## What it is and who needs it
- A ZR-axis electric actuator: a pick-and-place head that lifts and lowers one tool and turns it about the same line.
- Builders of small-part assembly machines buy it through automation dealers. They mount heads in rows and replace single heads on site.
- 600 a year.

## Motion and load
- Stroke 30 mm, at up to 1 m/s.
- Vertical drive force 10 N lasting, 27.5 N peak. The tool tip must bear the peak as an upward push.
- Endless turning at up to 2,000 rpm, with 0.02 N·m lasting and 0.056 N·m peak.
- Payload 150 g, tool included.
- Repeats within 5 µm in height and 0.05° in angle.
- Lands softly on fragile parts and presses with a set force.
- Tool and payload must not drop when power fails.

## Size and mass
- Heads stand at 25 mm pitch, so nothing may be wider than 25 mm.
- At most 110 mm deep from the machine's wall, and 310 mm from the raised tool tip to the top of the cable's bend.
- At most 1.2 kg.

## What it fits
- Machine wall: four M4 threads, 17 mm apart across and 167.5 mm apart in height, with a 3 mm dowel midway between each pair.
- A head comes out of a row without disturbing its neighbours.
- Tools with an M5 thread, supplied with vacuum and with blow-off air up to 2 bar from a 6 mm tube.
- A 24 V two-axis servo drive outside the head, joined by one cable that unplugs.

## Surroundings
- Indoor production, IP40.
- No grease in the tool's air.

## The maker
- A precision machine shop with a small assembly bench. No moulds or dies made for a single part.

The designer's answer:

## What 25 mm and 30 mm demand

Thickness is the hard limit. Two drives, a guide, two encoders and an air line must lie behind or above one another, inside a case 24.8 mm thick.

To reach 1 m/s and stop again, the head has at most 15 mm for each. I estimate 230 g of moving parts, so 380 g with payload. At the bottom, the return spring and air hose chosen below take 3.1 N net of this weight. That leaves (27.5 − 3.1)/0.38 = 64 m/s², which reaches 1 m/s in 1/(2 × 64) = 8 mm.

In a crash, the drive's peak force over the whole travel and the bumper's 3 mm puts in 27.5 N × 35 mm = 0.96 J. Spring less weight, (5.5 − 3.7) N × 35 mm = 0.06 J, adds to this upward and takes from it downward.

## Choosing the two drives and their places

| Question | Chosen | Rejected | Why it loses |
|---|---|---|---|
| Lift | Flat ironless linear motor, three-phase | Ball screw, 5 mm lead | 1 m/s needs 12,000 rpm, and screw friction hides the pressing force |
| | | Single-phase voice coil | Each pole must be 32 + 7 = 39 mm long; at 1.7 T each yoke needs 0.62 × 39/1.7 = 14 mm, and two exceed 25 mm |
| Lift motor's place | Behind the spindle | Above it | Adds the 96 mm track: 279 + 96 = 375 mm, against 310 |
| Turn | Hollow-shaft motor riding on the carriage | Fixed motor and ball spline | Saves 34 g that we can afford to move, and adds the spline's play to the angle |
| Power failure | Tension spring | Brake | A brake leaves the tool down among the parts; a spring holds it up |

## A lift motor 18.4 mm thick

Two 3.7 mm steel yokes stand on an 11 mm spacer. Each carries six 26 × 14 × 3 magnets at 16 mm pitch, sunk 0.5 mm. The gap is 6 mm, and 5 mm coils run in it with 0.5 mm on each side. Between inner magnets, half a magnet's flux gives 0.62 × 7/3.2 = 1.4 T at the recess, which mild steel carries. An end magnet has only one neighbour, and its whole flux would ask for 2.7 T, so the steel saturates there and the field drops.

Three coils span four poles. I estimate 8.3 N/A, so 1.2 A gives 10 N and 3.3 A gives 27.4 N. The lasting current makes 3 × 1.2² × 1.4 Ω = 6 W. An aluminium comb leads this heat to the carriage; it is open at the rear, so it forms no shorted turn.

## Keeping the slide straight

The tip pushes 48.7 mm ahead of the coils: 27.5 × 48.7 = 1,340 N·mm. Two MGN7C blocks 30 mm apart take this as 45 N each, little for blocks rated near 1 kN. They cover 52.5 mm, so with 32 mm of travel and 3 mm of bumper give at each end they need 90.5 mm. The rail is 92 mm.

A polyurethane bumper at each end has to absorb the crash in 3 mm, at about 340 N mean above and 300 N below and, if its force rises evenly, 680 and 600 N peak. Then the carriage meets a steel post or the case's sill, before a block leaves the rail.

The glass scale is 40 mm long, for 32 mm of travel and a 7 mm window. Its fixed head resolves 0.5 µm.

## A spring that holds, and what it takes

The spring is 46.5 mm free and 104 mm fitted, at 0.075 N/mm: 4.3 N at the top, against 0.38 × 9.81 = 3.7 N. At 30 mm down it pulls 6.6 N. With 0.25 N from the air hose and less 2.3 N of empty weight, 4.5 N is lost to pressing. A second anchor hole 6.5 mm lower gives 0.5 N less, for light work.

## A spindle that lifts out as a cartridge

Shaft, rotor, bearings and encoder disc leave upward as one; what has to pass the stator is thinner than its 11.4 mm bore. A 686 bearing under the motor cap's lip takes the thrust. An MR117 floats in the quill over a preload spring of 7 mm × 2.4 N/mm = 17 N, so the 686 sees at most 44.5 N in normal work. A crash into the upper stop brings it to about 17 + 680 × 0.20/0.38 = 375 N. One into the lower stop pulls it the other way with about 600 × 0.20/0.38 − 17 = 300 N, against the bond of its outer ring. Both exceed about 110 N, a quarter of a 686's static rating and the usual axial limit for so small a bearing, so longer, softer bumpers or a stronger bearing are needed; the bond is to be tested.

The preload keeps the shaft seated up to 17/0.20 − 9.8 = 75 m/s² of lift. Full peak current at the bottom, helped by the return spring, gives about 80, so the drive is set to at most 60 m/s² upward, which still reaches 1 m/s in 1/(2 × 60) = 8 mm.

For a 150 g part 20 mm square in plan, inertia is about 1.05 × 10⁻⁵ kg·m². At 0.056 N·m a quarter turn takes about 35 ms. There is no gearing and so no backlash. The disc's 4,096 lines, read on four edges, give 0.022° steps.

## Air and current across a moving joint

Air enters from the side, through a swivel above the spindle, so its pressure doesn't push the carriage along Z. A bronze bush runs dry on the shaft with 0.03 mm play: no drag and no grease, but an estimated leak of 0.3 l/min. The narrowest bore is 2.4 mm.

Power and signals cross in a flat polyimide lead. In its loop of 7 mm radius, 18 µm copper strains 0.018/14 = 0.13%. Seven contacts of 0.5 A carry each lift phase, and six each turn phase. A 26-pin D plug takes the outside cable.

## Making 600 a year without special tools

| Pieces | Material | Process and what it asks |
|---|---|---|
| Case, carriage, coil holder, hood, read head block, cable post, clamps | 6061-T6 | Milled, anodised; open pockets with cutter radii |
| Side cover, exit plate, name plate | 5052-H32 | Laser-cut, anodised; flat |
| Yoke plates, spacer | S235 | Plates laser-cut and milled, spacer milled; ground, nickel-plated |
| Shaft | 420 | Turned from gun-drilled bar, seal land hardened, ground |
| Rotor spacer | 420 | Turned, reamed |
| Quill | 7075-T6 | Turned, anodised |
| Motor cap, encoder housing, air swivel, encoder hub | 6061-T6 | Turned, fits in one chucking; the first three also milled |
| Lock nut, stop post, spring post, anchor | 303 | Turned |
| Seal bush | Phosphor bronze | Turned, reamed |
| Air pipes | 304 | Bent once |
| Springs | Spring steel | Coiled |
| Two circuit boards | FR4 | Etched, reflowed |

Rail, blocks, magnets, coils, turn motor, encoders, bearings, bumpers, hose and connectors are bought.

## Building it from the open side

1. Read head, interface board and rail go into the case.
2. The magnet track is closed in a jig, because the yokes pull together hard, then set in the case by its own two dowels.
3. The coil pack slides into the gap, and the blocks run onto the rail.
4. The spindle is built, its disc centred while turning, and dropped into the carriage.
5. The carriage is screwed to blocks and coils. Stop post, spring, leads and hose follow, then the cover and hood.

Inside service means taking the head out of its row, since neighbours hide the cover.

## Verdict against the brief

The model that follows still lacks the added turns asked for below in the coils, the slot for one dowel, the cable's wider bend and the cure for the thrust bearing's crash load. They hold up its release, and so does the vacuum supply outside the head.

| Target | Verdict |
|---|---|
| 30 mm stroke | Met: 32 mm between bumpers |
| 1 m/s | To be tested |
| 10 N, 27.5 N drive force | Missed near both ends of the stroke by estimate: 3.3 A gives 27.4 N at full field, but about 8 and 29 mm below the top an outer coil pulls hardest with one side over an end magnet, where the field is weak. The coils need more turns, their number to be worked out from the least force tested over the whole stroke; this costs heat and voltage, to be checked at 10 N lasting and at 1 m/s, and the drive must cap the force at 27.5 N elsewhere |
| Tip bears 27.5 N | Met: 44.5 N on the thrust bearing, against 110 N |
| 2,000 rpm, endless; 0.02 and 0.056 N·m | Torques are the bought motor's ratings; to be tested |
| 150 g, held without power | Carriage and tool to be tested: 4.3 against 3.7 N at the estimated mass, upper anchor hole, but a spring 10% weak, a common tolerance, leaves 3.9 N. Missed for a picked part, which also needs the outside vacuum to last: the supply needs a valve that stays open without current and a reservoir behind a check valve, its size to be worked out from the leak and the longest power cut |
| 5 µm, 0.05° | To be tested |
| Soft landing, set force | To be tested, with the spring's pull mapped out in the drive |
| 25 mm wide | Met by the case: 24.8 mm, and 25.0 at most with the general tolerance of 0.2 mm, where a 25.0 mm case could come out at 25.2 and jam the row. A side may still stand 12.4 + 0.2 = 12.6 mm from the dowels, against half a pitch of 12.5 mm, so each head has to pass a 25 mm gauge with its cover on, held by its dowel holes in the gauge's middle; to be tested in a row |
| 110 mm deep, 310 mm high | Met: 98 and 279 mm. The 9.5 mm cable is drawn bent to 22 mm but needs about 48 mm, which fits the same height if the bend starts at the hood |
| 1.2 kg | About 1.0 kg estimated; to be weighed |
| Wall pattern, M5 tool, 6 mm tube | Sizes met: 17 and 167.5 mm, M5, 6 mm. Fit on the dowels missed: both holes are round H7 and their spacing may be 0.05 mm out, against 0.008 mm of play at most; one must become an upright slot |
| Vacuum, air to 2 bar | To be tested for leaks |
| Removal from a row | Met: four wall screws, the plug with its two screws, and the tube; the lower wall screws need a short key |
| 24 V drive, one cable | One cable: met. Whether 24 V reaches 1 m/s is to be worked out with the new coils |
| IP40 | To be tested; the quill's gap is 0.4 mm |
| No grease in the air | Met: dry bush |
| 600 a year, no moulds or dies | No moulds or dies: met, by the processes above. 600 a year isn't shown: machine and bench hours per head are to be worked out |

Weak spots that stay open: at full depth only 5.5 N lasting and 23 N peak remain for pressing, and less until the coils are changed. There are no limit or Hall sensors, so Z starts from its upper bumper at a stored phase angle, and R must turn freely to find its phase. The buyer has yet to be asked about each; if one won't do, the lift motor needs more force or the head needs sensors.

design.py (build123d, millimetres) builds the pieces and their assembly, and ends with product, the parts list, where each made piece names the folder of its shop programs. Its other words: bodies: what moves as one, the first standing still; joins: how the copies of a body hold; joints: a tree, each at 0 in the pose drawn; stops: copies that meet at the end of a range; springs: their two ends; cables: drawn only; order: each copy with the way it comes from, and how far; show: about six seconds of the product at work; stands: false if it is held, hung or bolted down; mounted: what a wall, door or bench holds; slings: cloth or cord fast to two bodies; part_of: the larger machine; in_place: wound, tied or threaded where it sits; yearly: how many are made in a year; spec: the ratings, loads, sizes and flows of such a product; drives: what moves each axis; tools: tool points with their payload; tolerances: datums, sizes and fits that matter, by piece. Part 1 of 3:

FILE: design.py
"""ZR-axis actuator: a 25 mm pick-and-place head with a linear motor for Z and a hollow-shaft motor for R.

x runs across the thickness (the drilled face is +x), y from the nose to the rear, z up.
Sizes count from the shaft's axis and the bottom face of the case, with the carriage at the top of its stroke.
"""
import math

from build123d import *


# Threads: pitch and clearance hole. The lock nut and all screws inside the case are set with medium thread lock.
PITCH = {1.6: 0.35, 2: 0.4, 2.5: 0.45, 3: 0.5, 5: 0.8}
CLEAR = {1.6: 1.8, 2: 2.4, 2.5: 2.9, 3: 3.4}
SINK_D = 4.5  # countersink for ISO 10642 M2
LEAD = 0.3  # lead-in chamfers
BOND = 0.04  # play in a bonded seat

# Case
HALF = 12.4  # 24.8 wide: with the 0.2 of ISO 2768-m it stays within the 25 mm pitch
HEIGHT = 165
NOSE_Y, CREASE_Y, REAR_Y = -22, -15.5, 76
BEVEL_Y, BEVEL_Z = -12.5, 37
FLAT_Y, FLAT_Z = -17.5, (93, 131)
EAR_Y, EAR_TOP = 71, 175
NOTCH_Y, NOTCH_Z = 50, 7.5
EAR_HOLE_Z, EAR_BOLT_X = (3.5, 171), 8.5
EAR_BOLT_D, EAR_DOWEL_D = 4.5, 3  # ISO 273 for M4, and H7 for an ISO 8734 dowel

# The holes of the drilled face, as (y, z)
RAIL_Y, RAIL_PITCH = 21, 15
TRACK_Y, TRACK_Z, POLE = 68.5, 59, 16
HEAD_Y = -11.5
RAIL_HOLES = [(RAIL_Y, 12 + k * RAIL_PITCH) for k in range(6)]
TRACK_HOLES = [(TRACK_Y, TRACK_Z + k * POLE) for k in range(-2, 3)]
HEAD_BLOCK_HOLES = [(HEAD_Y, 31), (HEAD_Y, 69)]
ANCHOR_HOLES = [(RAIL_Y, 138.5), (RAIL_Y, 145)]
POST_HOLES = [(49, 113), (49, 118.5)]
BOARD_HOLE = (55, 127.5)
STOP_AT, STOP_BORE_D, STOP_BORE_DEPTH = (RAIL_Y, 116), 7, 3.2

# The inside of the case: floors in x, rooms as (y0, y1, z0, z1)
SHEET = 1.5
LEDGE_X, PAD_X, FLOOR_X, DEEP_X = SHEET - HALF, 7.5, 8.5, 10.5
ROOM_R, SMALL_R = 3.5, 2.1
SILL_Z, CEILING_Z, PORT_BOSS_Z = 6, 159, 155
SOCKET_RELIEF = (4.5, 11.6, 148.5, 159.3)
SCALE_RELIEF = (-9.8, 7.9, 4.5, 14)  # the glass scale's corner stays clear when the carriage's foot meets the sill
ROOMS = [(-9, 34, SILL_Z, 40), SCALE_RELIEF, (-14, 40, 24, PORT_BOSS_Z), (4.5, 66.5, 100, CEILING_Z), (20, 66.5, 9.2, 110),
         (55, 72.5, 18, 100), (55, 72.5, 108, 156), SOCKET_RELIEF]
DEEP_ROOMS = [(-9.5, 11.5, 52, PORT_BOSS_Z), (-14, 11.5, 75, PORT_BOSS_Z), (4.5, 17, 141, PORT_BOSS_Z), (4.5, 47, 148.5, CEILING_Z), SOCKET_RELIEF]
SHOULDER_Y, SHOULDER_Z = 12.5, (14, 90)
STOP_PAD_D, BOARD_PAD_D = 7, 6
QUILL_SLOT = 15.4

# Side cover and exit plate
RIM, FRONT_RIM, COVER_GAP = 1.5, 0.8, 0.3
COVER_KINK = (-11.3, 13)
COVER_HOLES = [(-11.3, 19), (-10, 159.5), (70.5, 159.5), (70.5, 104), (70.5, 14), (42, 5)]
COVER_THREAD = 4.5
EXIT_X, EXIT_Y, EXIT_R, EXIT_D = 11, (-11, 14.5), 2.5, 14.8
EXIT_HOLES = [(7.6, -7.6), (7.6, 11), (-7.4, 11)]
NAME_PLATE = (20, 37, 0.5)

# Connector: a D shell of size A (IEC 60807-3), 26 pins. Mated flanges stand 6.35 to 7.1 apart; two jack posts set 6.7
PLUG_Y, PLUG_SCREWS = 26.5, 33.3
D_FLANGE, D_SHELL, D_REAR = (12.5, 39.1), (7.9, 24.7), (10.7, 27.5)
D_SOCKET_L, D_PLUG_L, D_REAR_L, D_MATED = 6.2, 5.9, 3.7, 6.7
D_SLOT, D_SLOT_R = (10.4, 27.6), 2.6
PLUG_FLANGE_T, D_HOLE, D_SOCKET_H, D_INSERT = 1, 3.05, 9, 5
PLUG_HOLES = [(0, -PLUG_SCREWS / 2), (0, PLUG_SCREWS / 2)]
PLUG_Z = CEILING_Z + D_MATED
JACK_FLATS, JACK_H, JACK_STUD, JACK_THREAD, JACK_BORE_D = 4.5, 5, 6, 4, 6.6
JACK_Z = PLUG_Z - JACK_H

# Hood, cable and air fitting
HOOD_Z = PLUG_Z + PLUG_FLANGE_T
FOOT, FOOT_T, FOOT_R = (18, 40), 4.8, 2.5
HOOD, HOOD_H, HOOD_BEVEL, HOOD_EDGE = (15, 29), 24.3, 5.5, 0.8
HOOD_ROOM, HOOD_ROOM_H = (11.4, 26.4), 13
SHELL_ROOM, SHELL_ROOM_H = (11.4, 28), 4  # for the plug's rear shell
HOOD_SEAT, HOOD_BORE_D = 2, 4
FERRULE_D, FERRULE_Z, GRUB_Z = 10.6, (13.5, 20), 16.5
CABLE_D, CABLE_BEND, CABLE_TOP, CABLE_END = 9.5, 22, 240, 78
FITTING_D, FITTING_H, FITTING_STUD = 12, 9, 4
RING_D, RING_Z = 11.5, (12, 13.5)
PORT_DEPTH = 8.8

# Z guide: MGN7 rail with two MGN7C blocks
TRAVEL = 32  # 30 mm of stroke and 1 mm to each bumper
OVERRUN = 3  # what a bumper gives before metal meets metal: the carriage's foot on the sill, its pad on the stop post
RAIL_W, RAIL_H, RAIL_Z, RAIL_GRIP = 7, 4.8, (7, 99), 2.5
BLOCK_W, BLOCK_H, BLOCK_L, BLOCK_BODY, BLOCK_LIFT = 17, 8, 22.5, 13.5, 1.5
BLOCK_PATTERN, BLOCK_THREAD, BLOCK_Z, BLOCK_BORE_D = (12, 8), 2.5, (54, 84), 4.2
BLOCK_HOLES = [(RAIL_Y + i * BLOCK_PATTERN[0] / 2, z + j * BLOCK_PATTERN[1] / 2) for z in BLOCK_Z for i in (-1, 1) for j in (-1, 1)]

# Linear motor
YOKE_T, MAGNET, COIL_T, AIR_GAP = 3.7, (26, 14, 3), 5, 0.5
MAGNET_SEAT, MAGNET_PLAY, RIB_L = 0.5, 0.1, 14  # each magnet lies in a recess, against its rear wall, with a rib between neighbours
SPACER_T = 2 * (MAGNET[2] - MAGNET_SEAT + AIR_GAP) + COIL_T
COIL_X = FLOOR_X - YOKE_T - SPACER_T / 2
YOKE_TOP_X = FLOOR_X - 2 * YOKE_T - SPACER_T
POLES, YOKE_Y, SPACER_W, SPACER_L = 6, 34.5, 7, 76
YOKE_BORE_D, YOKE_BORE_DEPTH = 4.8, 1.9
DOWEL_D, DOWEL_L, DOWEL_OUT, DOWEL_HOLE = 2, 20, 2, (2.1, 2.5)  # the dowels stand out of the track and find two holes in the floor
DOWEL_Z = (-1.5 * POLE, 1.5 * POLE)
DOWEL_HOLES = [(TRACK_Y, TRACK_Z + z) for z in DOWEL_Z]
TIE_Z, TIE_BORE_D, TIE_BORE_DEPTH = (-POLE / 2, POLE / 2), 5, 1.6  # screws that hold the track open against 400 N while it is out of the case
COIL_Y, COIL_Z, COIL_PITCH = 48.7, 77.5, 4 * POLE / 3
WINDOW, WINDOW_R, COIL_SIDE, POTTING = (31, 19.7), 7.5, 7, 0.1
SPINE_Y, HOLDER_L, WIRE_REBATE = (30, COIL_Y - WINDOW[0] / 2), 65, 1
HOLDER_X = COIL_X - COIL_T / 2
HOLDER_HOLES = [(31.8, COIL_Z + z) for z in (-30, COIL_PITCH / 2, 30)]
WIRE_NOTCH_Y, WIRE_NOTCH_Z, WIRE_NOTCH_W = 32.6, COIL_Z - COIL_PITCH / 2, 10.6
THERMISTOR = (1.2, 3)

# Carriage
SEAT_X = FLOOR_X - BLOCK_H
PLATE_X, PLATE_Z = SEAT_X - 4, (SILL_Z + TRAVEL + OVERRUN, 110)
BLOCK_SHOULDER, BLOCK_LAND, LAND_RELIEF = 1, 7.2, (3, 4.4)  # the blocks lie against a shoulder, and are pushed up to a land between them
BARREL, MOTOR_HALF, MOTOR_Z = 7.5, 10, (89.5, 124)
REBATE_X, REBATE_Y, REBATE_Z = 4.6, -8.7, 112
LANE_X = (-5.5, 3)  # the flex lead's width; the hose has the layer between it and the cover
TOWER_Y, TOWER_TOP = (26, 29), 144
FLANGE_Y, FLANGE_Z = 33.8, COIL_Z - HOLDER_L / 2
STOP_PAD_Z = 101
SPIGOT_D, SPIGOT_L = 13, 20
CAP_HOLES = [(i * 8, j * 8) for i in (-1, 1) for j in (-1, 1)]
CAP_HOLE_D, CAP_THREAD = 2.2, 5.6
LEAD_X, LEAD_NOTCH_W, LEAD_NOTCH_Z = -3.6, 3.4, 116
BOSS_Y, BOSS_W, BOSS_THREAD = (14, 17), 7, 5  # under the carriage board's screws

# Bumpers: each takes about 0.9 J in its 3 mm, which is the peak force over the whole stroke
BUMPER_D, BUMPER_H, BUMPER_STEM = 7, 7, (2.5, 2.5)
BUMPER_GRIP = 0.3  # the moulded stem is this much over its hole
BUMPER_AT, BUMPER_Z, BUMPER_SEAT_T = (-4, 12.2), SILL_Z + TRAVEL + BUMPER_H, 2.6

# Stop post, spring and its anchor
STOP_D, STOP_L = 2 * (STOP_AT[1] - PLATE_Z[1] - OVERRUN), 7
# Music wire, wound open, 0.075 N/mm: 4.3 N at the top against 3.7 N of carriage and payload. The anchor's lower hole gives 0.5 N less, for light work.
SPRING_X, SPRING_Z, SPRING_SLOT = -2.8, (43.8, ANCHOR_HOLES[1][1]), 6.6
SPRING_D, SPRING_WIRE, SPRING_COILS, SPRING_FREE = 5.5, 0.5, 68, 46.5
EYE_D, EYE_L, EYE_CONE = 3.7, 4.5, 1.5  # the ends are coned down to small eyes, which keeps their bending under 1020 MPa
PIN_D, PIN_SEAT_X, PIN_SHOULDER, PIN_HEAD, PIN_END_X = 2, -1.8, 3, 2.5, -3.9
PIN_GROOVE = (1.8, 0.8)  # diameter, width
SPRING_L = SPRING_Z[1] - SPRING_Z[0] + PIN_GROOVE[0] + 2 * SPRING_WIRE
SLOT_Z, SLOT_X = SPRING_Z[0] + 2.4, SEAT_X + 0.3
ANCHOR_D, ANCHOR_L, ANCHOR_STUD, ANCHOR_FLATS, ANCHOR_FLATS_L = 4, 8, 3.6, 3.2, 2.5
ANCHOR_RELIEF = (1.5, 0.8)  # diameter, width
SPARE_HOLE = ANCHOR_HOLES[0]  # the hole that the anchor leaves free is shut from inside by a blanking screw, for IP40
FOOT_PLATE = 1.5

# Linear encoder
SCALE, SCALE_Z = (6, 1, 40), 61
READ_HEAD, READ_HEAD_Z, READ_HEAD_SCREWS = (9, 4.7, 18), 44.5, 13
HEAD_BLOCK_Z = (27.8, 72.2)

# Spindle
SHAFT_D, TIP_Z, AIR_D = 8, -34, 3.7
CASE_Z = -TIP_Z
FLATS, FLATS_Z = 7, (-31, -25)
TOOL_THREAD = 8  # M5 for the nozzle
QUILL_D, QUILL_Z = 14, -17.5
# Inside the spindle. Shaft, bearings, rotor, cap and disc are one cartridge, which lifts out upward through the stator
LOWER, LOWER_Z = (7, 11, 3), -9  # MR117; it floats in the quill and bears the preload only
SNAP_WIRE, SNAP_GROOVE, SNAP_Z = 0.8, (6.2, 0.9), LOWER_Z + LOWER[2] + 0.35  # DIN 7993 A7, behind the pressed inner ring
QUILL_BORE, QUILL_LIP, QUILL_MOUTH, QUILL_SEAT_Z = 11.2, 1, 8.6, -3
PRELOAD_D, PRELOAD_WIRE, PRELOAD_COILS, PRELOAD_FREE = 10.7, 0.9, 3, 14.5  # ends ground, to bear on the outer ring; 17 N, and a millimetre of tolerance in the long stack changes it by 2.4 N
PRELOAD_L = LOWER_Z - QUILL_Z - QUILL_LIP
STATOR_D, STATOR_BORE, STATOR_Z, WINDING_D, WINDING_H = 18, 11.4, (94.5, 118.5), 16.4, 3
ROTOR_D, NECK_D = 10.8, 6
UPPER, UPPER_Z = (6, 13, 5), 122.5  # 686; it takes the thrust, against the cap's lip
CAP_TOP, CAP_PILOT, CAP_SPIGOT, CAP_BORE = 128, MOTOR_Z[1] - UPPER_Z, 1, 11.5
SLEEVE_D, SLEEVE_SEAT = 8.2, 7.4
HUB_Z, HUB_H, HUB_D, HUB_PILOT, HUB_FLANGE = UPPER_Z + UPPER[2], 4, 14, 9, (2.3, 3.3)
DISC_D, DISC_BORE, DISC_T = 16, 9.3, 0.6
NUT_Z, NUT_H, NUT_D, NUT_PITCH = HUB_Z + HUB_H, 3, 9, 0.5
NUT_FLATS, NUT_FLATS_Z = 8, 1.8
NECK_THREAD_Z, SHAFT_TOP = (130.5, 134.9), 142.3
ROOF_Z, NUT_ROOM_Z, HOUSING_TOP = 135, 135.5, 139
READER_D, READER_BORE, READER_T = 17.6, 10, 1
READER_HOLES, READER_NOTCH = [(-7.2, 0), (7.2, 0)], 5.6

# Air swivel
SEAL_D, SEAL_PLAY = 5, 0.03
BUSH_D, BUSH_Z, BUSH_FLANGE, BUSH_FLOAT = 6.5, (136, 142), (9.7, 1), 0.5
BUSH_RING, RING_ROOM = 1.5, (10.3, 1.2)  # an O-ring 6.5 x 1.5 on the bush's flange, squeezed 20%
SWIVEL_D, SWIVEL_FLANGE_Z, SWIVEL_TOP, SHAFT_ROOM_Z = 18, 142, PORT_BOSS_Z - BUMPER_H, 143
SWIVEL_HEAD, SWIVEL_HEAD_W = (-5.6, 7.5), 9
SWIVEL_HOLES, SWIVEL_BUMPER = [(0, -7.1), (0, 7.1)], 4

# The air's way from the port to the swivel: a bent pipe at each, and a slack hose between them
PIPE_D, PIPE_WALL, PIPE_BEND, PIPE_ANGLE = 3, 0.3, 4.5, 70
PIPE_START, PIPE_END, PIPE_SEAT_D, PIPE_SEAT_L, PIPE_SPOT_D = 1.3, 16.5, 3.05, 5, 8
PIPE_Z, PIPE_DROOP = (145.2, 158), 20  # on the swivel, and at the port, where it slopes down
HOSE_X, HOSE_D, HOSE_BORE, HOSE_GRIP = -8.5, 4, 2.5, 6.5
HOSE_LOOP = [(45, 155.5), (58, 155.5), (65, 148.5), (65, 139), (60.5, 133.5), (38, 135.5)]  # 118 mm free, bent to R11 at the least
SWIVEL_TURN = PIPE_ANGLE - 90

# Flex lead and its clamps
FLEX_T, FLEX_X, LOOP_Z = 0.15, sum(LANE_X) / 2, 140.5
FLEX_TAIL, FLEX_TAIL_GAP = 5, 0.5  # its width between the carriage board's socket and the yoke, and its room to the socket's mouth
CLAMP_X, CLAMP_W, CLAMP_T, CLAMP_EDGE = (LANE_X[0], BARREL), 8.8, 2, 0.8
CLAMP_SCREW_X, CLAMP_SCREWS, CLAMP_GAP, JAW_X = 5.4, 4.4, 0.25, LANE_X[1] + 0.2
MOVING_CLAMP_Z, FIXED_CLAMP_Z = 127.5, 118
POST_Y, POST_WALL, POST_Z, GUIDE_Z = (43.5, 52), 3, (110, 122.4), (116, 141)

# Sockets as pins, pitch, width, depth, height, and their places as the mouth's y and z and its turn from downward
COIL_PINS, STATOR_PINS = (6, 1.5, 12.8, 6.2, 2), (5, 1.5, 11.3, 6.2, 2)  # Molex Pico-Lock
FEEDBACK_PINS, FLEX_PINS = (8, 0.8, 8.7, 2.8, 1.75), (50, 0.5, 28.2, 5.7, 2)  # JST SUR, Hirose FH12
HEAD_SOCKET, FIXED_SOCKET = (27.6, 141.7, 90), (56, 133.5, 0)
COIL_SOCKET, STATOR_SOCKET, READER_SOCKET, MOVING_SOCKET = (26, WIRE_NOTCH_Z, -90), (14.8, 82.5, 180), (26.8, 79, 180), (28.1, 103, -90)
PLUG_TAIL, CATCH, BARB = 2, 0.7, 0.3

# Interface board and carriage board, as (y, z)
BOARD_T = 1.2
BOARD_X = PAD_X - BOARD_T
BOARD_OUTLINE = [(6.3, 148.5), (26, 148.5), (26, 136), (38, 136), (38, 123), (72, 123), (72, 150), (63.5, 158.5), (6.3, 158.5)]
BOARD_LOCK_Z = CEILING_Z - 5.34
BOARD_HOLE_D, BOARD_LOCK_D, BOARD_R = 3.2, 3.2, 1  # the D socket places the board, so its screw has room
CARD_T, CARD_HOLES, CARD_HOLE_D = 0.8, [(11, 66), (13.8, 107.3)], 2.2
CARD_X = -BARREL - CARD_T
CARD_OUTLINE = [(7.9, 58.5), (28.7, 58.5), (28.7, 74), (32.4, 74), (32.4, 84), (28.7, 84), (28.7, 119.5), (18.5, 119.5), (18.5, 110.5), (10.6, 110.5), (10.6, 86), (7.9, 86)]

UP = (Align.CENTER, Align.CENTER, Align.MIN)
DOWN = (Align.CENTER, Align.CENTER, Align.MAX)


def side(x, out=1):
    """A plane across the thickness at x, whose own x is the product's y; it looks toward +x, or toward -x."""
    return Plane((x, 0, 0), x_dir=(0, 1, 0), z_dir=(out, 0, 0))


def on_side(x, spots, out):
    """Places at (y, z) spots on the plane at x, looking toward +x or -x."""
    return [Plane((x, y, z), x_dir=(0, 1, 0), z_dir=(out, 0, 0)).location for y, z in spots]


def on_level(z, spots, out=1):
    """Places at (x, y) spots on the level z, looking up or down."""
    return [Plane((x, y, z), x_dir=(1, 0, 0), z_dir=(0, 0, out)).location for x, y in spots]


def on_front(y, spots, out):
    """Places at (x, z) spots on the plane at y, looking to the rear or to the nose."""
    return [Plane((x, y, z), x_dir=(1, 0, 0), z_dir=(0, out, 0)).location for x, z in spots]


def bore(d, depth):
    Cylinder(d / 2, depth, align=DOWN, mode=Mode.SUBTRACT)


def mouth(d):
    """The lead-in of a bore."""
    Cone(d / 2, d / 2 + LEAD, LEAD, align=DOWN, mode=Mode.SUBTRACT)


def blind_thread(d, depth):
    bore(d, depth)
    bore(d - PITCH[d], depth + 3 * PITCH[d])


def countersunk():
    bore(CLEAR[2], SHEET)
    Cone(CLEAR[2] / 2, SINK_D / 2, (SINK_D - CLEAR[2]) / 2, align=DOWN, mode=Mode.SUBTRACT)


def brick(x, y, z, mode=Mode.ADD):
    """A box between two values of x, of y and of z."""
    with Locations((x[0], y[0], z[0])):
        Box(x[1] - x[0], y[1] - y[0], z[1] - z[0], align=Align.MIN, mode=mode)


def rooms(x, spans, radius=ROOM_R):
    """The outline of milled pockets on the plane at x."""
    with BuildSketch(side(x)) as outline:
        for y0, y1, z0, z1 in spans:
            with Locations(((y0 + y1) / 2, (z0 + z1) / 2)):
                RectangleRounded(y1 - y0, z1 - z0, radius)
    return outline.sketch


def section(steps):
    """The half section of a round piece, from (diameter, z) corners."""
    with BuildSketch(Plane.XZ) as half:
        corners = [(d / 2, z) for d, z in steps]
        Polygon(*corners, align=None)
    return half.sketch


def ring(outer, inner, z0, z1, edge=0.0):
    """The half section of a ring, with its outer edges chamfered."""
    rim = [(outer - 2 * edge, z0), (outer, z0 + edge), (outer, z1 - edge), (outer - 2 * edge, z1)] if edge else [(outer, z0), (outer, z1)]
    return section([(inner, z0), *rim, (inner, z1)])


def d_shape(size, z, grow=0.0):
    """The keyed outline of a D shell."""
    with BuildSketch(Plane.XY.offset(z)) as outline:
        Trapezoid(size[1] + 0.9 + 2 * grow, size[0] + 2 * grow, 80, rotation=90)
        fillet(outline.vertices(), 2.4 + grow)
    return outline.sketch


def mill(x, out, spans, radius=SMALL_R):
    """Takes away rooms, from the plane at x out to the cover side (-1) or the floor side (1)."""
    extrude(rooms(x, spans, radius), 2 * HALF, dir=(out, 0, 0), mode=Mode.SUBTRACT)


# The fixed pipe's place, and its seat's mouth, which looks outward
PORT_PIPE = Location((0, 0, PIPE_Z[1]), (-PIPE_DROOP, 0, 0))
PIPE_WAY = Vector(-math.sin(math.radians(PIPE_ANGLE)), math.cos(math.radians(PIPE_ANGLE)))
PORT_MOUTH = PORT_PIPE * Plane(PIPE_WAY * -SWIVEL_HEAD[0], z_dir=PIPE_WAY).location


# ---------------------------------------------------------------- case and covers

def cover_outline(x, gap, bottom):
    front, rear, top = CREASE_Y + FRONT_RIM + gap, REAR_Y - RIM - gap, HEIGHT - RIM - gap
    step_y, step_z = NOTCH_Y - gap + (ROOM_R if bottom < 0 else 0), NOTCH_Z + RIM + gap
    lean = (COVER_KINK[0] - CREASE_Y - FRONT_RIM) / COVER_KINK[1]
    with BuildSketch(side(x)) as outline:
        Polygon((COVER_KINK[0] + gap - lean * bottom, bottom), (step_y, bottom), (step_y, step_z), (rear, step_z), (rear, top), (front, top), (front, COVER_KINK[1]), align=None)
        fillet([v for v in outline.vertices() if v.Y > NOTCH_Z and abs(v.X - step_y) > 1], ROOM_R - gap)
    return outline.sketch


def exit_outline(gap, open_x):
    with BuildSketch() as outline:
        with Locations((open_x, EXIT_Y[0] + gap)):
            Rectangle(EXIT_X - gap - open_x, EXIT_Y[1] - EXIT_Y[0] - 2 * gap, align=Align.MIN)
        fillet(outline.vertices().group_by(Axis.X)[-1], EXIT_R - gap)
    return outline.sketch


def make_case():
    ramp = FLAT_Y - NOSE_Y + 1
    with BuildPart() as case:
        with BuildSketch():
            with BuildLine():
                Polyline((-HALF, CREASE_Y), (-HALF, REAR_Y), (HALF, REAR_Y), (HALF, CREASE_Y))
                ThreePointArc((HALF, CREASE_Y), (0, NOSE_Y), (-HALF, CREASE_Y))
            make_face()
        extrude(amount=HEIGHT)
        brick((-HALF, HALF), (EAR_Y, REAR_Y), (HEIGHT, EAR_TOP))
        brick((-HALF, HALF), (NOTCH_Y, EAR_Y), (0, NOTCH_Z), Mode.SUBTRACT)
        with BuildSketch(Plane.YZ):  # bevel under the nose, flat for the name plate
            Polygon((2 * NOSE_Y - BEVEL_Y, 0), (BEVEL_Y, 0), (2 * NOSE_Y - BEVEL_Y, 2 * BEVEL_Z), align=None)
            Polygon((FLAT_Y - ramp, FLAT_Z[0] - ramp), (FLAT_Y, FLAT_Z[0]), (FLAT_Y, FLAT_Z[1]), (FLAT_Y - ramp, FLAT_Z[1] + ramp), align=None)
        extrude(amount=HALF, both=True, mode=Mode.SUBTRACT)
        with Locations(*on_front(REAR_Y, [(x, z) for x in (-EAR_BOLT_X, EAR_BOLT_X) for z in EAR_HOLE_Z], 1)):
            bore(EAR_BOLT_D, REAR_Y - EAR_Y)
        with Locations(*on_front(REAR_Y, [(0, z) for z in EAR_HOLE_Z], 1)):
            bore(EAR_DOWEL_D, REAR_Y - EAR_Y)
            mouth(EAR_DOWEL_D)

        # cover recess, pocket, rail shoulder and pads
        extrude(cover_outline(-HALF, 0, -ROOM_R), SHEET, dir=(1, 0, 0), mode=Mode.SUBTRACT)
        extrude(rooms(LEDGE_X, ROOMS), FLOOR_X - LEDGE_X, dir=(1, 0, 0), mode=Mode.SUBTRACT)
        extrude(rooms(FLOOR_X, DEEP_ROOMS), DEEP_X - FLOOR_X, dir=(1, 0, 0), mode=Mode.SUBTRACT)
        brick((PAD_X, FLOOR_X), (SHOULDER_Y, RAIL_Y - RAIL_W / 2), SHOULDER_Z)
        for spot, d in ((STOP_AT, STOP_PAD_D), (BOARD_HOLE, BOARD_PAD_D)):
            with Locations(*on_side(PAD_X, [spot], 1)):
                Cylinder(d / 2, FLOOR_X - PAD_X, align=UP)
        with Locations(*on_side(LEDGE_X, COVER_HOLES, -1)):
            blind_thread(2, COVER_THREAD)
        with Locations(*on_side(FLOOR_X, DOWEL_HOLES, -1)):
            bore(*DOWEL_HOLE)

        # the drilled face
        with Locations(*on_side(HALF, RAIL_HOLES + ANCHOR_HOLES + POST_HOLES, 1)):
            bore(2, HALF - PAD_X)
        with Locations(*on_side(HALF, TRACK_HOLES + HEAD_BLOCK_HOLES + [BOARD_HOLE], 1)):
            bore(2.5, HALF - PAD_X)
        with Locations(*on_side(HALF, [STOP_AT], 1)):
            bore(STOP_BORE_D, STOP_BORE_DEPTH)
            bore(CLEAR[3], HALF - PAD_X)

        # the quill's slot and the exit plate's seat
        with BuildSketch():
            with Locations((-HALF / 2, 0)):
                SlotCenterToCenter(HALF, QUILL_SLOT)
        extrude(amount=SILL_Z + ROOM_R, mode=Mode.SUBTRACT)
        extrude(exit_outline(0, -HALF), SHEET, mode=Mode.SUBTRACT)
        with Locations(*on_level(SHEET, EXIT_HOLES, -1)):
            bore(2, SILL_Z - SHEET + LEAD)

        # air port with the seat of its pipe, and the opening for the connector
        with Locations((0, 0, HEIGHT)):
            bore(5, FITTING_STUD + LEAD)
            bore(5 - PITCH[5], PORT_DEPTH)
        with Locations(PORT_MOUTH):
            Cylinder(PIPE_SPOT_D / 2, HALF, align=UP, mode=Mode.SUBTRACT)
            bore(PIPE_SEAT_D, PIPE_SEAT_L)
        with BuildSketch(Plane.XY.offset(CEILING_Z)):
            with Locations((0, PLUG_Y)):
                RectangleRounded(*D_SLOT, D_SLOT_R)
                with Locations(*PLUG_HOLES):
                    Circle(CLEAR[3] / 2)
        extrude(amount=HEIGHT - CEILING_Z, mode=Mode.SUBTRACT)
        with Locations((0, PLUG_Y, HEIGHT)), Locations(*PLUG_HOLES):
            bore(JACK_BORE_D, HEIGHT - JACK_Z)
    return case.part


def make_side_cover():
    with BuildPart() as cover:
        extrude(cover_outline(0, COVER_GAP, 0), SHEET, dir=(1, 0, 0))
        with Locations(*on_side(0, COVER_HOLES, -1)):
            countersunk()
    return cover.part


def make_exit_plate():
    with BuildPart() as plate:
        extrude(exit_outline(COVER_GAP, LEDGE_X + COVER_GAP), SHEET)
        Hole(EXIT_D / 2)
        with Locations(*on_level(0, EXIT_HOLES, -1)):
            countersunk()
    return plate.part


def make_name_plate():
    with BuildPart() as plate:
        with BuildSketch():
            RectangleRounded(*NAME_PLATE[:2], 1)
        extrude(amount=NAME_PLATE[2])
    return plate.part


def make_hood():
    w, l = HOOD[0] / 2, HOOD[1] / 2
    with BuildPart() as hood:
        with BuildSketch(Plane.YZ):
            Polygon((-l, 0), (l, 0), (l, HOOD_H - HOOD_BEVEL), (l - HOOD_BEVEL, HOOD_H), (HOOD_BEVEL - l, HOOD_H), (-l, HOOD_H - HOOD_BEVEL), align=None)
        extrude(amount=w, both=True)
        chamfer([e for e in hood.edges() if abs(e.center().X) > w / 2 and e.center().Z > 1], HOOD_EDGE)
        with BuildSketch():
            RectangleRounded(*FOOT, FOOT_R)
        extrude(amount=FOOT_T)
        with BuildSketch():  # room for the plug's solder cups
            RectangleRounded(*HOOD_ROOM, D_SLOT_R)
        extrude(amount=HOOD_ROOM_H, mode=Mode.SUBTRACT)
        with BuildSketch():  # and for its rear shell
            RectangleRounded(*SHELL_ROOM, D_SLOT_R)
        extrude(amount=SHELL_ROOM_H, mode=Mode.SUBTRACT)
        with Locations(*on_level(0, [(0, 0)], -1)):
            bore(FERRULE_D + 0.2, FERRULE_Z[1])
            bore(CABLE_D + 0.1, HOOD_H)
        with Locations((0, 0, HOOD_H)):
            mouth(CABLE_D + 0.1)
        with Locations(*on_level(FOOT_T, PLUG_HOLES)):
            bore(HOOD_BORE_D, FOOT_T - HOOD_SEAT)
            bore(CLEAR[2], FOOT_T)
        with Locations(*on_front(l, [(0, GRUB_Z)], 1)):
            bore(3, l)
    return hood.part


# ---------------------------------------------------------------- Z axis

def make_yoke_plate():
    """Origin: the middle screw, on the spacer's face."""
    front, w, l = YOKE_Y - TRACK_Y, SPACER_W / 2, POLES * POLE / 2
    with BuildPart() as yoke:
        with BuildSketch() as outline:
            Polygon((front, -l), (-w, -l), (-w, -SPACER_L / 2), (w, -SPACER_L / 2), (w, SPACER_L / 2), (-w, SPACER_L / 2), (-w, l), (front, l), align=None)
            fillet(outline.vertices(), 2)
        extrude(amount=YOKE_T)
        with BuildSketch():
            with Locations((COIL_Y - TRACK_Y + (MAGNET[0] + MAGNET_PLAY) / 2, 0)):
                Rectangle(-front, 2 * l, align=(Align.MAX, Align.CENTER))
            with Locations((COIL_Y - TRACK_Y, 0)), GridLocations(1, POLE, 1, POLES - 1):
                RectangleRounded(RIB_L, POLE - MAGNET[1] - MAGNET_PLAY, 0.5, mode=Mode.SUBTRACT)
        extrude(amount=MAGNET_SEAT, mode=Mode.SUBTRACT)
        with Locations(*on_level(YOKE_T, [(0, z - TRACK_Z) for _, z in TRACK_HOLES])):
            CounterBoreHole(CLEAR[2.5] / 2, YOKE_BORE_D / 2, YOKE_BORE_DEPTH)
        with Locations(*on_level(YOKE_T, [(0, z) for z in TIE_Z])):
            CounterBoreHole(CLEAR[2.5] / 2, TIE_BORE_D / 2, TIE_BORE_DEPTH)
        with Locations(*on_level(0, [(0, z) for z in DOWEL_Z], -1)):
            bore(DOWEL_D, YOKE_T)
    return yoke.part


def make_yoke_spacer():
    with BuildPart() as spacer:
        with BuildSketch():
            RectangleRounded(SPACER_W, SPACER_L, 2)
            with Locations(*[(0, z - TRACK_Z) for _, z in TRACK_HOLES]):
                Circle(CLEAR[2.5] / 2, mode=Mode.SUBTRACT)
            with Locations(*[(0, z) for z in DOWEL_Z]):
                Circle(DOWEL_D / 2, mode=Mode.SUBTRACT)
            with Locations(*[(0, z) for z in TIE_Z]):
                Circle(2.5 / 2, mode=Mode.SUBTRACT)
        extrude(amount=SPACER_T)
    return spacer.part


def make_magnet():
    with BuildPart() as magnet:
        Box(*MAGNET, align=UP)
        chamfer(magnet.edges(), 0.2)
    return magnet.part


def make_coil():
    """A flat racetrack winding: 160 turns of self-bonding wire."""
    size = [v - 2 * POTTING for v in WINDOW]
    with BuildPart() as coil:
        with BuildSketch():
            RectangleRounded(*size, WINDOW_R - POTTING)
            RectangleRounded(size[0] - 2 * COIL_SIDE, size[1] - 2 * COIL_SIDE, 1.5, mode=Mode.SUBTRACT)
        extrude(amount=COIL_T)
        fillet(coil.edges().filter_by(Plane.XY), 0.4)
    return coil.part


def make_coil_holder():
    """A comb, which leads the coils' heat to the carriage; open at the rear, it is no shorted turn. Origin: the middle coil, on the face toward the cover."""
    front, root, tip = SPINE_Y[0] - COIL_Y, SPINE_Y[1] - COIL_Y, WINDOW[0] / 2 - WINDOW_R
    with BuildPart() as holder:
        with BuildSketch():
            with Locations((front, 0)):
                Rectangle(tip - front, HOLDER_L, align=(Align.MIN, Align.CENTER))
            with GridLocations(1, COIL_PITCH, 1, 3):
                RectangleRounded(*WINDOW, WINDOW_R, mode=Mode.SUBTRACT)
            with Locations((WIRE_NOTCH_Y - COIL_Y, WIRE_NOTCH_Z - COIL_Z)):
                RectangleRounded(WIRE_NOTCH_W, WIRE_NOTCH_W, SMALL_R, align=(Align.MAX, Align.CENTER), mode=Mode.SUBTRACT)
            with Locations(*[(y - COIL_Y, z - COIL_Z) for y, z in HOLDER_HOLES]):
                Circle(1, mode=Mode.SUBTRACT)  # M2
        extrude(amount=COIL_T)
        brick((front, root), (-HOLDER_L, HOLDER_L), (COIL_T - WIRE_REBATE, COIL_T), Mode.SUBTRACT)
        with Locations(*on_side(WIRE_NOTCH_Y - COIL_Y, [(WIRE_NOTCH_Z - COIL_Z, (COIL_T - WIRE_REBATE) / 2)], -1)):
            bore(THERMISTOR[0] + 0.1, THERMISTOR[1])
    return holder.part


def make_thermistor():
    with BuildPart() as bead:
        revolve(ring(THERMISTOR[0], 0, -THERMISTOR[1], 0, LEAD), Axis.Z)
    return bead.part


def rail_section(grow):
    """The rail across its length, with a ball groove in each flank."""
    with BuildSketch(Plane.XZ) as outline:
        Rectangle(RAIL_W + 2 * grow, RAIL_H + grow, align=(Align.CENTER, Align.MIN))
        with Locations((-RAIL_W / 2, 3.4), (RAIL_W / 2, 3.4)):
            Circle(0.75 - grow, mode=Mode.SUBTRACT)
    return outline.sketch


def make_guide_rail():
    """Origin: the lower end, on the seat."""
    with BuildPart() as rail:
        extrude(rail_section(0), RAIL_Z[1] - RAIL_Z[0], dir=(0, 1, 0))
        with Locations(*[(0, z - RAIL_Z[0], RAIL_H) for _, z in RAIL_HOLES]):
            CounterBoreHole(CLEAR[2] / 2, BLOCK_BORE_D / 2, RAIL_H - RAIL_GRIP)
    return rail.part


def make_guide_block():
    """A steel body between two return caps. Origin: its middle, on the rail's seat."""
    with BuildPart() as block:
        with Locations((0, 0, BLOCK_LIFT)):
            Box(BLOCK_W, BLOCK_BODY, BLOCK_H - BLOCK_LIFT, align=UP)
            Box(BLOCK_W - 0.4, BLOCK_L, BLOCK_H - BLOCK_LIFT - 0.3, align=UP)
        extrude(rail_section(0.04), BLOCK_L, both=True, mode=Mode.SUBTRACT)
        with Locations((0, 0, BLOCK_H)), GridLocations(*BLOCK_PATTERN, 2, 2):
            bore(2, BLOCK_THREAD)
    return block.part


def make_carriage():
    """Origin: the shaft's axis, level with the bottom of the case."""
    m, low, high, far = MOTOR_HALF, PLATE_Z[0] - 10, TOWER_TOP + 10, FLANGE_Y + 10
    barrel = [(-2 * m, far, low, MOTOR_Z[0])]
    boss, top_boss = [CARD_HOLES[0][1] + k * BOSS_W / 2 for k in (-1, 1)], CARD_HOLES[1][1] - BOSS_W / 2
    land, ear = [sum(BLOCK_Z) / 2 + k * BLOCK_LAND / 2 for k in (-1, 1)], [MOVING_CLAMP_Z + k * CLAMP_W / 2 for k in (-1, 1)]
    shoulder, slot = RAIL_Y - BLOCK_W / 2, (RAIL_Y - SPRING_SLOT / 2, RAIL_Y + SPRING_SLOT / 2)
    with BuildPart() as carriage:
        brick((-m, m), (-m, m), (PLATE_Z[0], MOTOR_Z[1]))
        brick((-BARREL, BARREL), (m, FLANGE_Y), (PLATE_Z[0], TOWER_TOP))
        mill(-m, 1, [(-2 * m, -BARREL, low, MOTOR_Z[0]), (m, TOWER_Y[0], PLATE_Z[1], high), (TOWER_Y[1], far, PLATE_Z[1], high)], ROOM_R)
        mill(-m, 1, [(BARREL, BOSS_Y[1], low, BUMPER_Z), (SPINE_Y[0], far, low, FLANGE_Z), (SPINE_Y[0], far, WIRE_NOTCH_Z - WIRE_NOTCH_W / 2, WIRE_NOTCH_Z + WIRE_NOTCH_W / 2)])
        # the side toward the cover: barrel, flange, the plate round the bumper's seat and the board's bosses, the spring's slot
        mill(-BARREL, -1, barrel)
        mill(LANE_X[0], -1, [(BOSS_Y[1], far, low, high)])
        mill(PLATE_X, -1, [(BARREL, TOWER_Y[0], BUMPER_Z + BUMPER_SEAT_T, boss[0]), (BOSS_Y[0], TOWER_Y[0], boss[0] - 5, boss[1] + 5), (BARREL, TOWER_Y[0], boss[1], MOTOR_Z[0]),
                           (m, TOWER_Y[0], boss[1], top_boss), (BOSS_Y[1], TOWER_Y[0], low, high), *[(RAIL_Y, y + 2.2, z - 2.2, z + 2.2) for y, z in BLOCK_HOLES if y > RAIL_Y]])
        mill(PIN_SEAT_X, -1, [(*slot, low, high)])
        mill(SLOT_X, -1, [(*slot, SLOT_Z, high)])
        # the side toward the rail: clamp's ear, stop pad and land, shoulder, the blocks' seats, the coil holder's seat, room for the read head's block
        mill(BARREL, 1, barrel)
        mill(LANE_X[1], 1, [(BARREL, far, low, MOTOR_Z[0]), (m, far, low, ear[0]), (m, far, ear[1], high)])
        mill(SEAT_X + BLOCK_SHOULDER, 1, [(BARREL, far, low, land[0]), (BARREL, far, land[1], MOTOR_Z[0]), (m, far, land[1], STOP_PAD_Z)])
        mill(SEAT_X, 1, [(shoulder, far, low, land[0]), (shoulder, far, land[1], STOP_PAD_Z),
                         (shoulder - LAND_RELIEF[0], far, land[0] - LAND_RELIEF[1], land[0]), (shoulder - LAND_RELIEF[0], far, land[1], land[1] + LAND_RELIEF[1])])
        mill(HOLDER_X, 1, [(SPINE_Y[0], far, low, high)])
        mill(REBATE_X, 1, [(-2 * m, REBATE_Y, low, REBATE_Z)], ROOM_R)
        # stator seat, room for the winding, bore for the quill
        with Locations((0, 0, MOTOR_Z[1])):
            bore(STATOR_D, MOTOR_Z[1] - STATOR_Z[0])
            bore(STATOR_D - 1, MOTOR_Z[1] - STATOR_Z[0] + WINDING_H + 0.5)
            bore(SPIGOT_D, MOTOR_Z[1] - PLATE_Z[0])
            mouth(STATOR_D)
            with Locations(*CAP_HOLES):
                blind_thread(2, CAP_THREAD)
        with Locations(*on_level(PLATE_Z[0], [(0, 0)], -1)):
            mouth(SPIGOT_D)
        brick((LEAD_X - LEAD_NOTCH_W / 2, LEAD_X + LEAD_NOTCH_W / 2), (m / 2, m), (LEAD_NOTCH_Z, MOTOR_Z[1]), Mode.SUBTRACT)
        with Locations(*on_side(LANE_X[0], BLOCK_HOLES + HOLDER_HOLES, -1)):
            bore(CLEAR[2], SEAT_X - LANE_X[0])
        with Locations(*on_side(-BARREL, CARD_HOLES, -1)):
            blind_thread(2, BOSS_THREAD)
        with Locations(*on_side(PIN_SEAT_X, [(RAIL_Y, SPRING_Z[0])], -1)):
            bore(PIN_D, SEAT_X - PIN_SEAT_X)
        with Locations(*on_level(BUMPER_Z, [BUMPER_AT], -1)):
            bore(BUMPER_STEM[0], BUMPER_SEAT_T + LEAD)
        with Locations(*on_front(TOWER_Y[1], [(CLAMP_SCREW_X, MOVING_CLAMP_Z + k * CLAMP_SCREWS / 2) for k in (-1, 1)], 1)):
            bore(2, TOWER_Y[1] - TOWER_Y[0])
    return carriage.part


def make_bumper():
    d, length = BUMPER_STEM
    with BuildPart() as bumper:
        revolve(section([(0, -length), (d - 0.4, -length), (d + BUMPER_GRIP, 1 - length), (d + BUMPER_GRIP, 0), (BUMPER_D - 1, 0), (BUMPER_D, 0.5),
                         (BUMPER_D, BUMPER_H - 0.5), (BUMPER_D - 1, BUMPER_H), (0, BUMPER_H)]), Axis.Z)
    return bumper.part


def make_stop_post():
    with BuildPart() as post:
        revolve(ring(STOP_D, 3, 0, STOP_L, LEAD), Axis.Z)
    return post.part


def hook_groove(x):
    """The groove for the spring's eye, on a post that stands on the plane at x."""
    return ring(ANCHOR_D, PIN_GROOVE[0], x - SPRING_X - PIN_GROOVE[1] / 2, x - SPRING_X + PIN_GROOVE[1] / 2)


PIN_STEM, PIN_HOOK, PIN_OUT = SEAT_X - PIN_SEAT_X - 0.2, PIN_SEAT_X - SPRING_X, PIN_SEAT_X - PIN_END_X
PIN_STEPS = [(PIN_D - 0.5, -PIN_STEM), (PIN_D - BOND, LEAD - PIN_STEM), (PIN_D - BOND, 0), (PIN_SHOULDER, 0), (PIN_SHOULDER, PIN_HOOK), (PIN_HEAD, PIN_HOOK), (PIN_HEAD, PIN_OUT)]


def make_spring_post():
    with BuildPart() as post:
        revolve(section([(0, -PIN_STEM), *PIN_STEPS, (0, PIN_OUT)]), Axis.Z)
        revolve(hook_groove(PIN_SEAT_X), Axis.Z, mode=Mode.SUBTRACT)
    return post.part


def make_return_spring():
    w, ends = 2 * SPRING_WIRE, [(EYE_D, EYE_L), (SPRING_D, EYE_L + EYE_CONE), (SPRING_D, SPRING_L - EYE_L - EYE_CONE), (EYE_D, SPRING_L - EYE_L)]
    with BuildPart() as spring:
        revolve(section([*ends, *[(d - w, z) for d, z in ends[::-1]]]), Axis.Z)
        with BuildSketch(Plane.XZ):
            with Locations((0, SPRING_L / 2)):
                SlotOverall(SPRING_L, EYE_D, rotation=90)
                SlotOverall(SPRING_L - w, EYE_D - w, rotation=90, mode=Mode.SUBTRACT)
                Rectangle(SPRING_D, SPRING_L - 2 * EYE_L - w, mode=Mode.SUBTRACT)
        extrude(amount=SPRING_WIRE / 2, both=True)
    return spring.part


ANCHOR_OUT = FLOOR_X - PIN_END_X
ANCHOR_STEPS = [(1.4, -ANCHOR_STUD), (2, LEAD - ANCHOR_STUD), (2, 0), (ANCHOR_D, 0), (ANCHOR_D, ANCHOR_L), (PIN_HEAD, ANCHOR_L), (PIN_HEAD, ANCHOR_OUT)]


def make_spring_anchor():
    """Origin: its shoulder, on the floor. Its M2 stud goes into either of two holes."""
    with BuildPart() as anchor:
        revolve(section([(0, -ANCHOR_STUD), *ANCHOR_STEPS, (0, ANCHOR_OUT)]), Axis.Z)
        revolve(ring(ANCHOR_D, ANCHOR_RELIEF[0], -ANCHOR_RELIEF[1], 0), Axis.Z, mode=Mode.SUBTRACT)
        revolve(hook_groove(FLOOR_X), Axis.Z, mode=Mode.SUBTRACT)
        with Locations((0, 0, ANCHOR_L)), GridLocations(ANCHOR_FLATS + ANCHOR_D, 1, 2, 1):
            Box(ANCHOR_D, ANCHOR_D, ANCHOR_FLATS_L, align=DOWN, mode=Mode.SUBTRACT)
    return anchor.part


def make_read_head_block():
    """Origin: under the middle of the read head, on the floor."""
    w, tall = READ_HEAD[1] / 2, FLOOR_X - READ_HEAD[0] / 2
    with BuildPart() as block:
        brick((-w, w), [z - READ_HEAD_Z for z in HEAD_BLOCK_Z], (0, FOOT_PLATE))
        Box(READ_HEAD[1], READ_HEAD[2], tall, align=UP)
        with Locations((0, 0, tall)), GridLocations(1, READ_HEAD_SCREWS, 1, 2):
            bore(2, tall)
        with Locations(*[(0, z - READ_HEAD_Z, FOOT_PLATE) for _, z in HEAD_BLOCK_HOLES]):
            bore(CLEAR[2.5], FOOT_PLATE)
    return block.part


def make_read_head():
    with BuildPart() as head:
        Box(READ_HEAD[1], READ_HEAD[2], READ_HEAD[0], align=UP)
        chamfer(head.edges().filter_by(Axis.Z), LEAD)
        with GridLocations(1, READ_HEAD_SCREWS, 1, 2):
            Hole(1.1)
        with Locations((-READ_HEAD[1] / 2, 0, READ_HEAD[0] / 2)):  # window
            Box(0.6, 7, 5, mode=Mode.SUBTRACT)
    return head.part


def make_linear_scale():
    with BuildPart() as strip:
        Box(*SCALE, align=(Align.CENTER, Align.MAX, Align.CENTER))
    return strip.part


# ---------------------------------------------------------------- R axis

QUILL_OUTSIDE = [(QUILL_D - 2 * LEAD, QUILL_Z), (QUILL_D, QUILL_Z + LEAD), (QUILL_D, PLATE_Z[0]), (SPIGOT_D - BOND, PLATE_Z[0]),
                 (SPIGOT_D - BOND, PLATE_Z[0] + SPIGOT_L - LEAD), (SPIGOT_D - BOND - 2 * LEAD, PLATE_Z[0] + SPIGOT_L)]
QUILL_TOP, LIP_Z = PLATE_Z[0] + SPIGOT_L, QUILL_Z + QUILL_LIP
QUILL_INSIDE = [(QUILL_BORE + 2 * LEAD, QUILL_TOP), (QUILL_BORE, QUILL_TOP - LEAD), (QUILL_BORE, QUILL_SEAT_Z), (LOWER[1], QUILL_SEAT_Z - 0.1), (LOWER[1], LIP_Z + 0.6),
                (PRELOAD_D + 0.1, LIP_Z + 0.6), (PRELOAD_D + 0.1, LIP_Z), (QUILL_MOUTH, LIP_Z), (QUILL_MOUTH, QUILL_Z)]


def make_quill():
    """It slides with the carriage. The lower bearing floats in its reamed end, over the preload spring on its lip."""
    with BuildPart() as quill:
        revolve(section([*QUILL_OUTSIDE, *QUILL_INSIDE]), Axis.Z)
    return quill.part


def make_preload_spring():
    with BuildPart() as spring:
        revolve(ring(PRELOAD_D, PRELOAD_D - 2 * PRELOAD_WIRE, 0, PRELOAD_L), Axis.Z)
    return spring.part


JOURNAL_D, LAND_D = LOWER[0] + 0.008, SEAL_D - SEAL_PLAY  # m5, and the gap seal's land
BODY_D, JOURNAL_TOP = LOWER[0] - 0.1, LOWER_Z + 2 * LOWER[2]
SHAFT_STEPS = [(SHAFT_D - 1, TIP_Z), (SHAFT_D, TIP_Z + 0.5), (SHAFT_D, LOWER_Z), (JOURNAL_D, LOWER_Z), (JOURNAL_D, JOURNAL_TOP), (BODY_D, JOURNAL_TOP + LEAD), (BODY_D, STATOR_Z[0]),
               (NECK_D, STATOR_Z[0]), (NECK_D, NECK_THREAD_Z[1] - 0.5), (LAND_D, NECK_THREAD_Z[1]), (LAND_D, SHAFT_TOP - 0.8), (SEAL_D - 0.6, SHAFT_TOP)]


def make_shaft():
    with BuildPart() as shaft:
        revolve(section([(AIR_D, TIP_Z), *SHAFT_STEPS, (AIR_D, SHAFT_TOP)]), Axis.Z)
        revolve(ring(SHAFT_D, SNAP_GROOVE[0], SNAP_Z - SNAP_GROOVE[1] / 2, SNAP_Z + SNAP_GROOVE[1] / 2), Axis.Z, mode=Mode.SUBTRACT)
        with Locations(*on_level(TIP_Z, [(0, 0)], -1)):
            blind_thread(5, TOOL_THREAD)
        with Locations((0, 0, sum(FLATS_Z) / 2)), GridLocations(FLATS + SHAFT_D, 1, 2, 1):
            Box(SHAFT_D, SHAFT_D, FLATS_Z[1] - FLATS_Z[0], mode=Mode.SUBTRACT)
    return shaft.part


def make_bearing_inner(size):
    d, outer, width = size
    with BuildPart() as inner:
        revolve(ring(d + 0.32 * (outer - d), d, 0, width), Axis.Z)
        chamfer([e for e in inner.edges().filter_by(GeomType.CIRCLE) if e.radius < d / 2 + 0.01], 0.15)
    return inner.part


def make_bearing_outer(size):
    d, outer, width = size
    race, shield, e = d + 0.32 * (outer - d) + 0.08, outer - 0.28 * (outer - d), 0.15
    with BuildPart() as ring_:
        revolve(section([(race, e), (shield, e), (shield, 0), (outer - 2 * e, 0), (outer, e), (outer, width - e), (outer - 2 * e, width), (shield, width), (shield, width - e), (race, width - e)]), Axis.Z)
    return ring_.part


def make_snap_ring():
    with BuildPart() as snap_ring:
        with BuildSketch(Plane.XZ):
            with Locations(((SNAP_GROOVE[0] + SNAP_WIRE) / 2, 0)):
                Circle(SNAP_WIRE / 2)
        revolve(axis=Axis.Z, revolution_arc=330)
    return snap_ring.part


def make_r_stator():
    """Six slots, wound, with an end winding on each side of the stack."""
    length = STATOR_Z[1] - STATOR_Z[0]
    with BuildPart() as stator:
        revolve(ring(STATOR_D - BOND, STATOR_BORE, 0, length), Axis.Z)
        with PolarLocations(STATOR_BORE / 2, 6):
            Box(1, 0.8, length, align=UP, mode=Mode.SUBTRACT)
        revolve(ring(WINDING_D, STATOR_BORE + 1, -WINDING_H, length + WINDING_H, 0.5), Axis.Z)
    return stator.part


def make_r_rotor():
    with BuildPart() as rotor:
        revolve(ring(ROTOR_D, SLEEVE_SEAT + BOND, 0, STATOR_Z[1] - STATOR_Z[0], LEAD), Axis.Z)
        chamfer([e for e in rotor.edges().filter_by(GeomType.CIRCLE) if e.radius < SLEEVE_SEAT / 2 + BOND], 0.15)
    return rotor.part


SLEEVE_BORE, SLEEVE_L = NECK_D + 0.02, UPPER_Z - STATOR_Z[0]
SLEEVE_STEPS = [(SLEEVE_SEAT - LEAD, 0), (SLEEVE_SEAT, LEAD), (SLEEVE_SEAT, STATOR_Z[1] - STATOR_Z[0]), (SLEEVE_D, STATOR_Z[1] - STATOR_Z[0]), (SLEEVE_D, SLEEVE_L)]


def make_rotor_spacer():
    """A steel sleeve from the shaft's shoulder to the bearing. The magnet is bonded on it, and bears none of the nut's load."""
    with BuildPart() as spacer:
        revolve(section([(SLEEVE_BORE, 0), *SLEEVE_STEPS, (SLEEVE_BORE, SLEEVE_L)]), Axis.Z)
    return spacer.part


PILOT_D = STATOR_D - 0.03

def motor_square(z):
    with BuildSketch(Plane.XY.offset(z)) as square:
        RectangleRounded(2 * MOTOR_HALF, 2 * MOTOR_HALF, 1)
        with Locations(*CAP_HOLES):
            Circle(CAP_HOLE_D / 2, mode=Mode.SUBTRACT)
    return square.sketch


def make_motor_cap():
    """Origin: its face on the carriage. It holds the upper bearing under a lip, and pilots the encoder housing."""
    t = CAP_TOP - MOTOR_Z[1]
    with BuildPart() as cap:
        extrude(motor_square(0), t)
        revolve(ring(PILOT_D, CAP_BORE, -CAP_PILOT, t + CAP_SPIGOT, LEAD), Axis.Z)
        with Locations(*on_level(-CAP_PILOT, [(0, 0)], -1)):
            bore(UPPER[1] + BOND / 2, UPPER[2])
            bore(CAP_BORE, t + CAP_SPIGOT + CAP_PILOT)
            mouth(UPPER[1] + BOND / 2)
    return cap.part


HUB_STEPS = [(SLEEVE_D, 0), (SLEEVE_D, HUB_FLANGE[0]), (HUB_D, HUB_FLANGE[0]), (HUB_D, HUB_FLANGE[1]), (HUB_PILOT, HUB_FLANGE[1]), (HUB_PILOT, HUB_H - LEAD), (HUB_PILOT - 2 * LEAD, HUB_H)]


def make_encoder_hub():
    with BuildPart() as hub:
        revolve(section([(SLEEVE_BORE, 0), *HUB_STEPS, (SLEEVE_BORE, HUB_H)]), Axis.Z)
    return hub.part


def make_encoder_disc():
    """It goes on over the tightened nut. Its track is centred within 5 um on the turning spindle before the glue is cured, so its bore touches nothing."""
    with BuildPart() as disc:
        revolve(ring(DISC_D, DISC_BORE, 0, DISC_T), Axis.Z)
    return disc.part


def make_encoder_reader():
    """A ring-shaped board with its reflective sensor and RS-422 driver underneath. Origin: its face on the housing."""
    with BuildPart() as reader:
        revolve(ring(READER_D, READER_BORE, -READER_T, 0), Axis.Z)
        with Locations((0, -6.7, -READER_T)):
            Box(4, 3, 1, align=DOWN)
        with Locations(*READER_HOLES):
            Hole(CLEAR[1.6] / 2)
    return reader.part


def make_lock_nut():
    with BuildPart() as nut:
        revolve(ring(NUT_D, NECK_D, 0, NUT_H, LEAD), Axis.Z)
        with GridLocations(NUT_FLATS + NUT_D, 1, 2, 1):
            with Locations((0, 0, NUT_FLATS_Z)):
                Box(NUT_D, NUT_D, NUT_H, align=UP, mode=Mode.SUBTRACT)
    return nut.part


HOUSING_BORES = [(STATOR_D, ROOF_Z), (READER_BORE, NUT_ROOM_Z), (BUSH_D + BUSH_FLOAT, HOUSING_TOP)]
HOUSING_HOLES = [tuple(Vector(spot).rotate(Axis.Z, SWIVEL_TURN))[:2] for spot in SWIVEL_HOLES]


def make_encoder_housing():
    """Origin: its face on the motor cap. It covers the disc, and carries the reader and the swivel."""
    top = HOUSING_TOP - CAP_TOP
    with BuildPart() as housing:
        extrude(motor_square(0), top)
        with Locations(*on_level(0, [(0, 0)], -1)):
            for d, z in HOUSING_BORES:
                bore(d, z - CAP_TOP)
            mouth(STATOR_D)
        with Locations(*on_level(top, READER_HOLES)):
            bore(1.6, HOUSING_TOP - ROOF_Z)
        with Locations(*on_level(top, HOUSING_HOLES)):
            bore(2, HOUSING_TOP - ROOF_Z)
        brick((-READER_NOTCH / 2, READER_NOTCH / 2), (0, MOTOR_HALF), (0, ROOF_Z - CAP_TOP), Mode.SUBTRACT)
    return housing.part


BUSH_LOW, BUSH_HIGH = (z - HOUSING_TOP for z in BUSH_Z)
BUSH_STEPS = [(BUSH_D, BUSH_LOW), (BUSH_D, 0), (BUSH_FLANGE[0], 0), BUSH_FLANGE, (BUSH_D, BUSH_FLANGE[1]), (BUSH_D, BUSH_HIGH)]


def make_seal_bush():
    """A dry gap seal, with no drag and no grease: 0.03 of play over 6 mm leaks 0.3 l/min under vacuum. It centres itself on the shaft, and its O-ring holds it there."""
    with BuildPart() as bush:
        revolve(section([(SEAL_D, BUSH_LOW + LEAD), (SEAL_D + 2 * LEAD, BUSH_LOW), *BUSH_STEPS, (SEAL_D, BUSH_HIGH)]), Axis.Z)
    return bush.part


def make_bush_ring():
    with BuildPart() as o_ring:
        Torus((BUSH_D + BUSH_RING) / 2, BUSH_RING / 2)
    return o_ring.part


SWIVEL_BORES = [(RING_ROOM[0], BUSH_FLANGE[1] + RING_ROOM[1]), (BUSH_D + BUSH_FLOAT, SHAFT_ROOM_Z - HOUSING_TOP), (AIR_D, PIPE_Z[0] + PIPE_D / 2 + 0.1 - HOUSING_TOP)]


def make_air_swivel():
    """Origin: its face on the encoder housing. The air comes in from the side, so that its pressure does not push on Z."""
    top = SWIVEL_TOP - HOUSING_TOP
    with BuildPart() as swivel:
        Cylinder(SWIVEL_D / 2, SWIVEL_FLANGE_Z - HOUSING_TOP, align=UP)
        with BuildSketch(Plane.XY.offset(SWIVEL_FLANGE_Z - HOUSING_TOP)):
            with Locations((sum(SWIVEL_HEAD) / 2, 0)):
                RectangleRounded(SWIVEL_HEAD[1] - SWIVEL_HEAD[0], SWIVEL_HEAD_W, 2)
        extrude(amount=SWIVEL_TOP - SWIVEL_FLANGE_Z)
        with Locations(*on_level(0, [(0, 0)], -1)):
            for d, depth in SWIVEL_BORES:
                bore(d, depth)
            mouth(RING_ROOM[0])
        with Locations(*on_level(top, SWIVEL_HOLES)):
            bore(CAP_HOLE_D, top)
        with Locations((SWIVEL_BUMPER, 0, top)):
            bore(BUMPER_STEM[0], BUMPER_STEM[1] + LEAD)
        with Locations(*on_side(SWIVEL_HEAD[0], [(0, PIPE_Z[0] - HOUSING_TOP)], -1)):
            bore(PIPE_SEAT_D, PIPE_SEAT_L)
    return swivel.part


PIPE_CORNER = PIPE_WAY * (HOSE_X / PIPE_WAY.X)
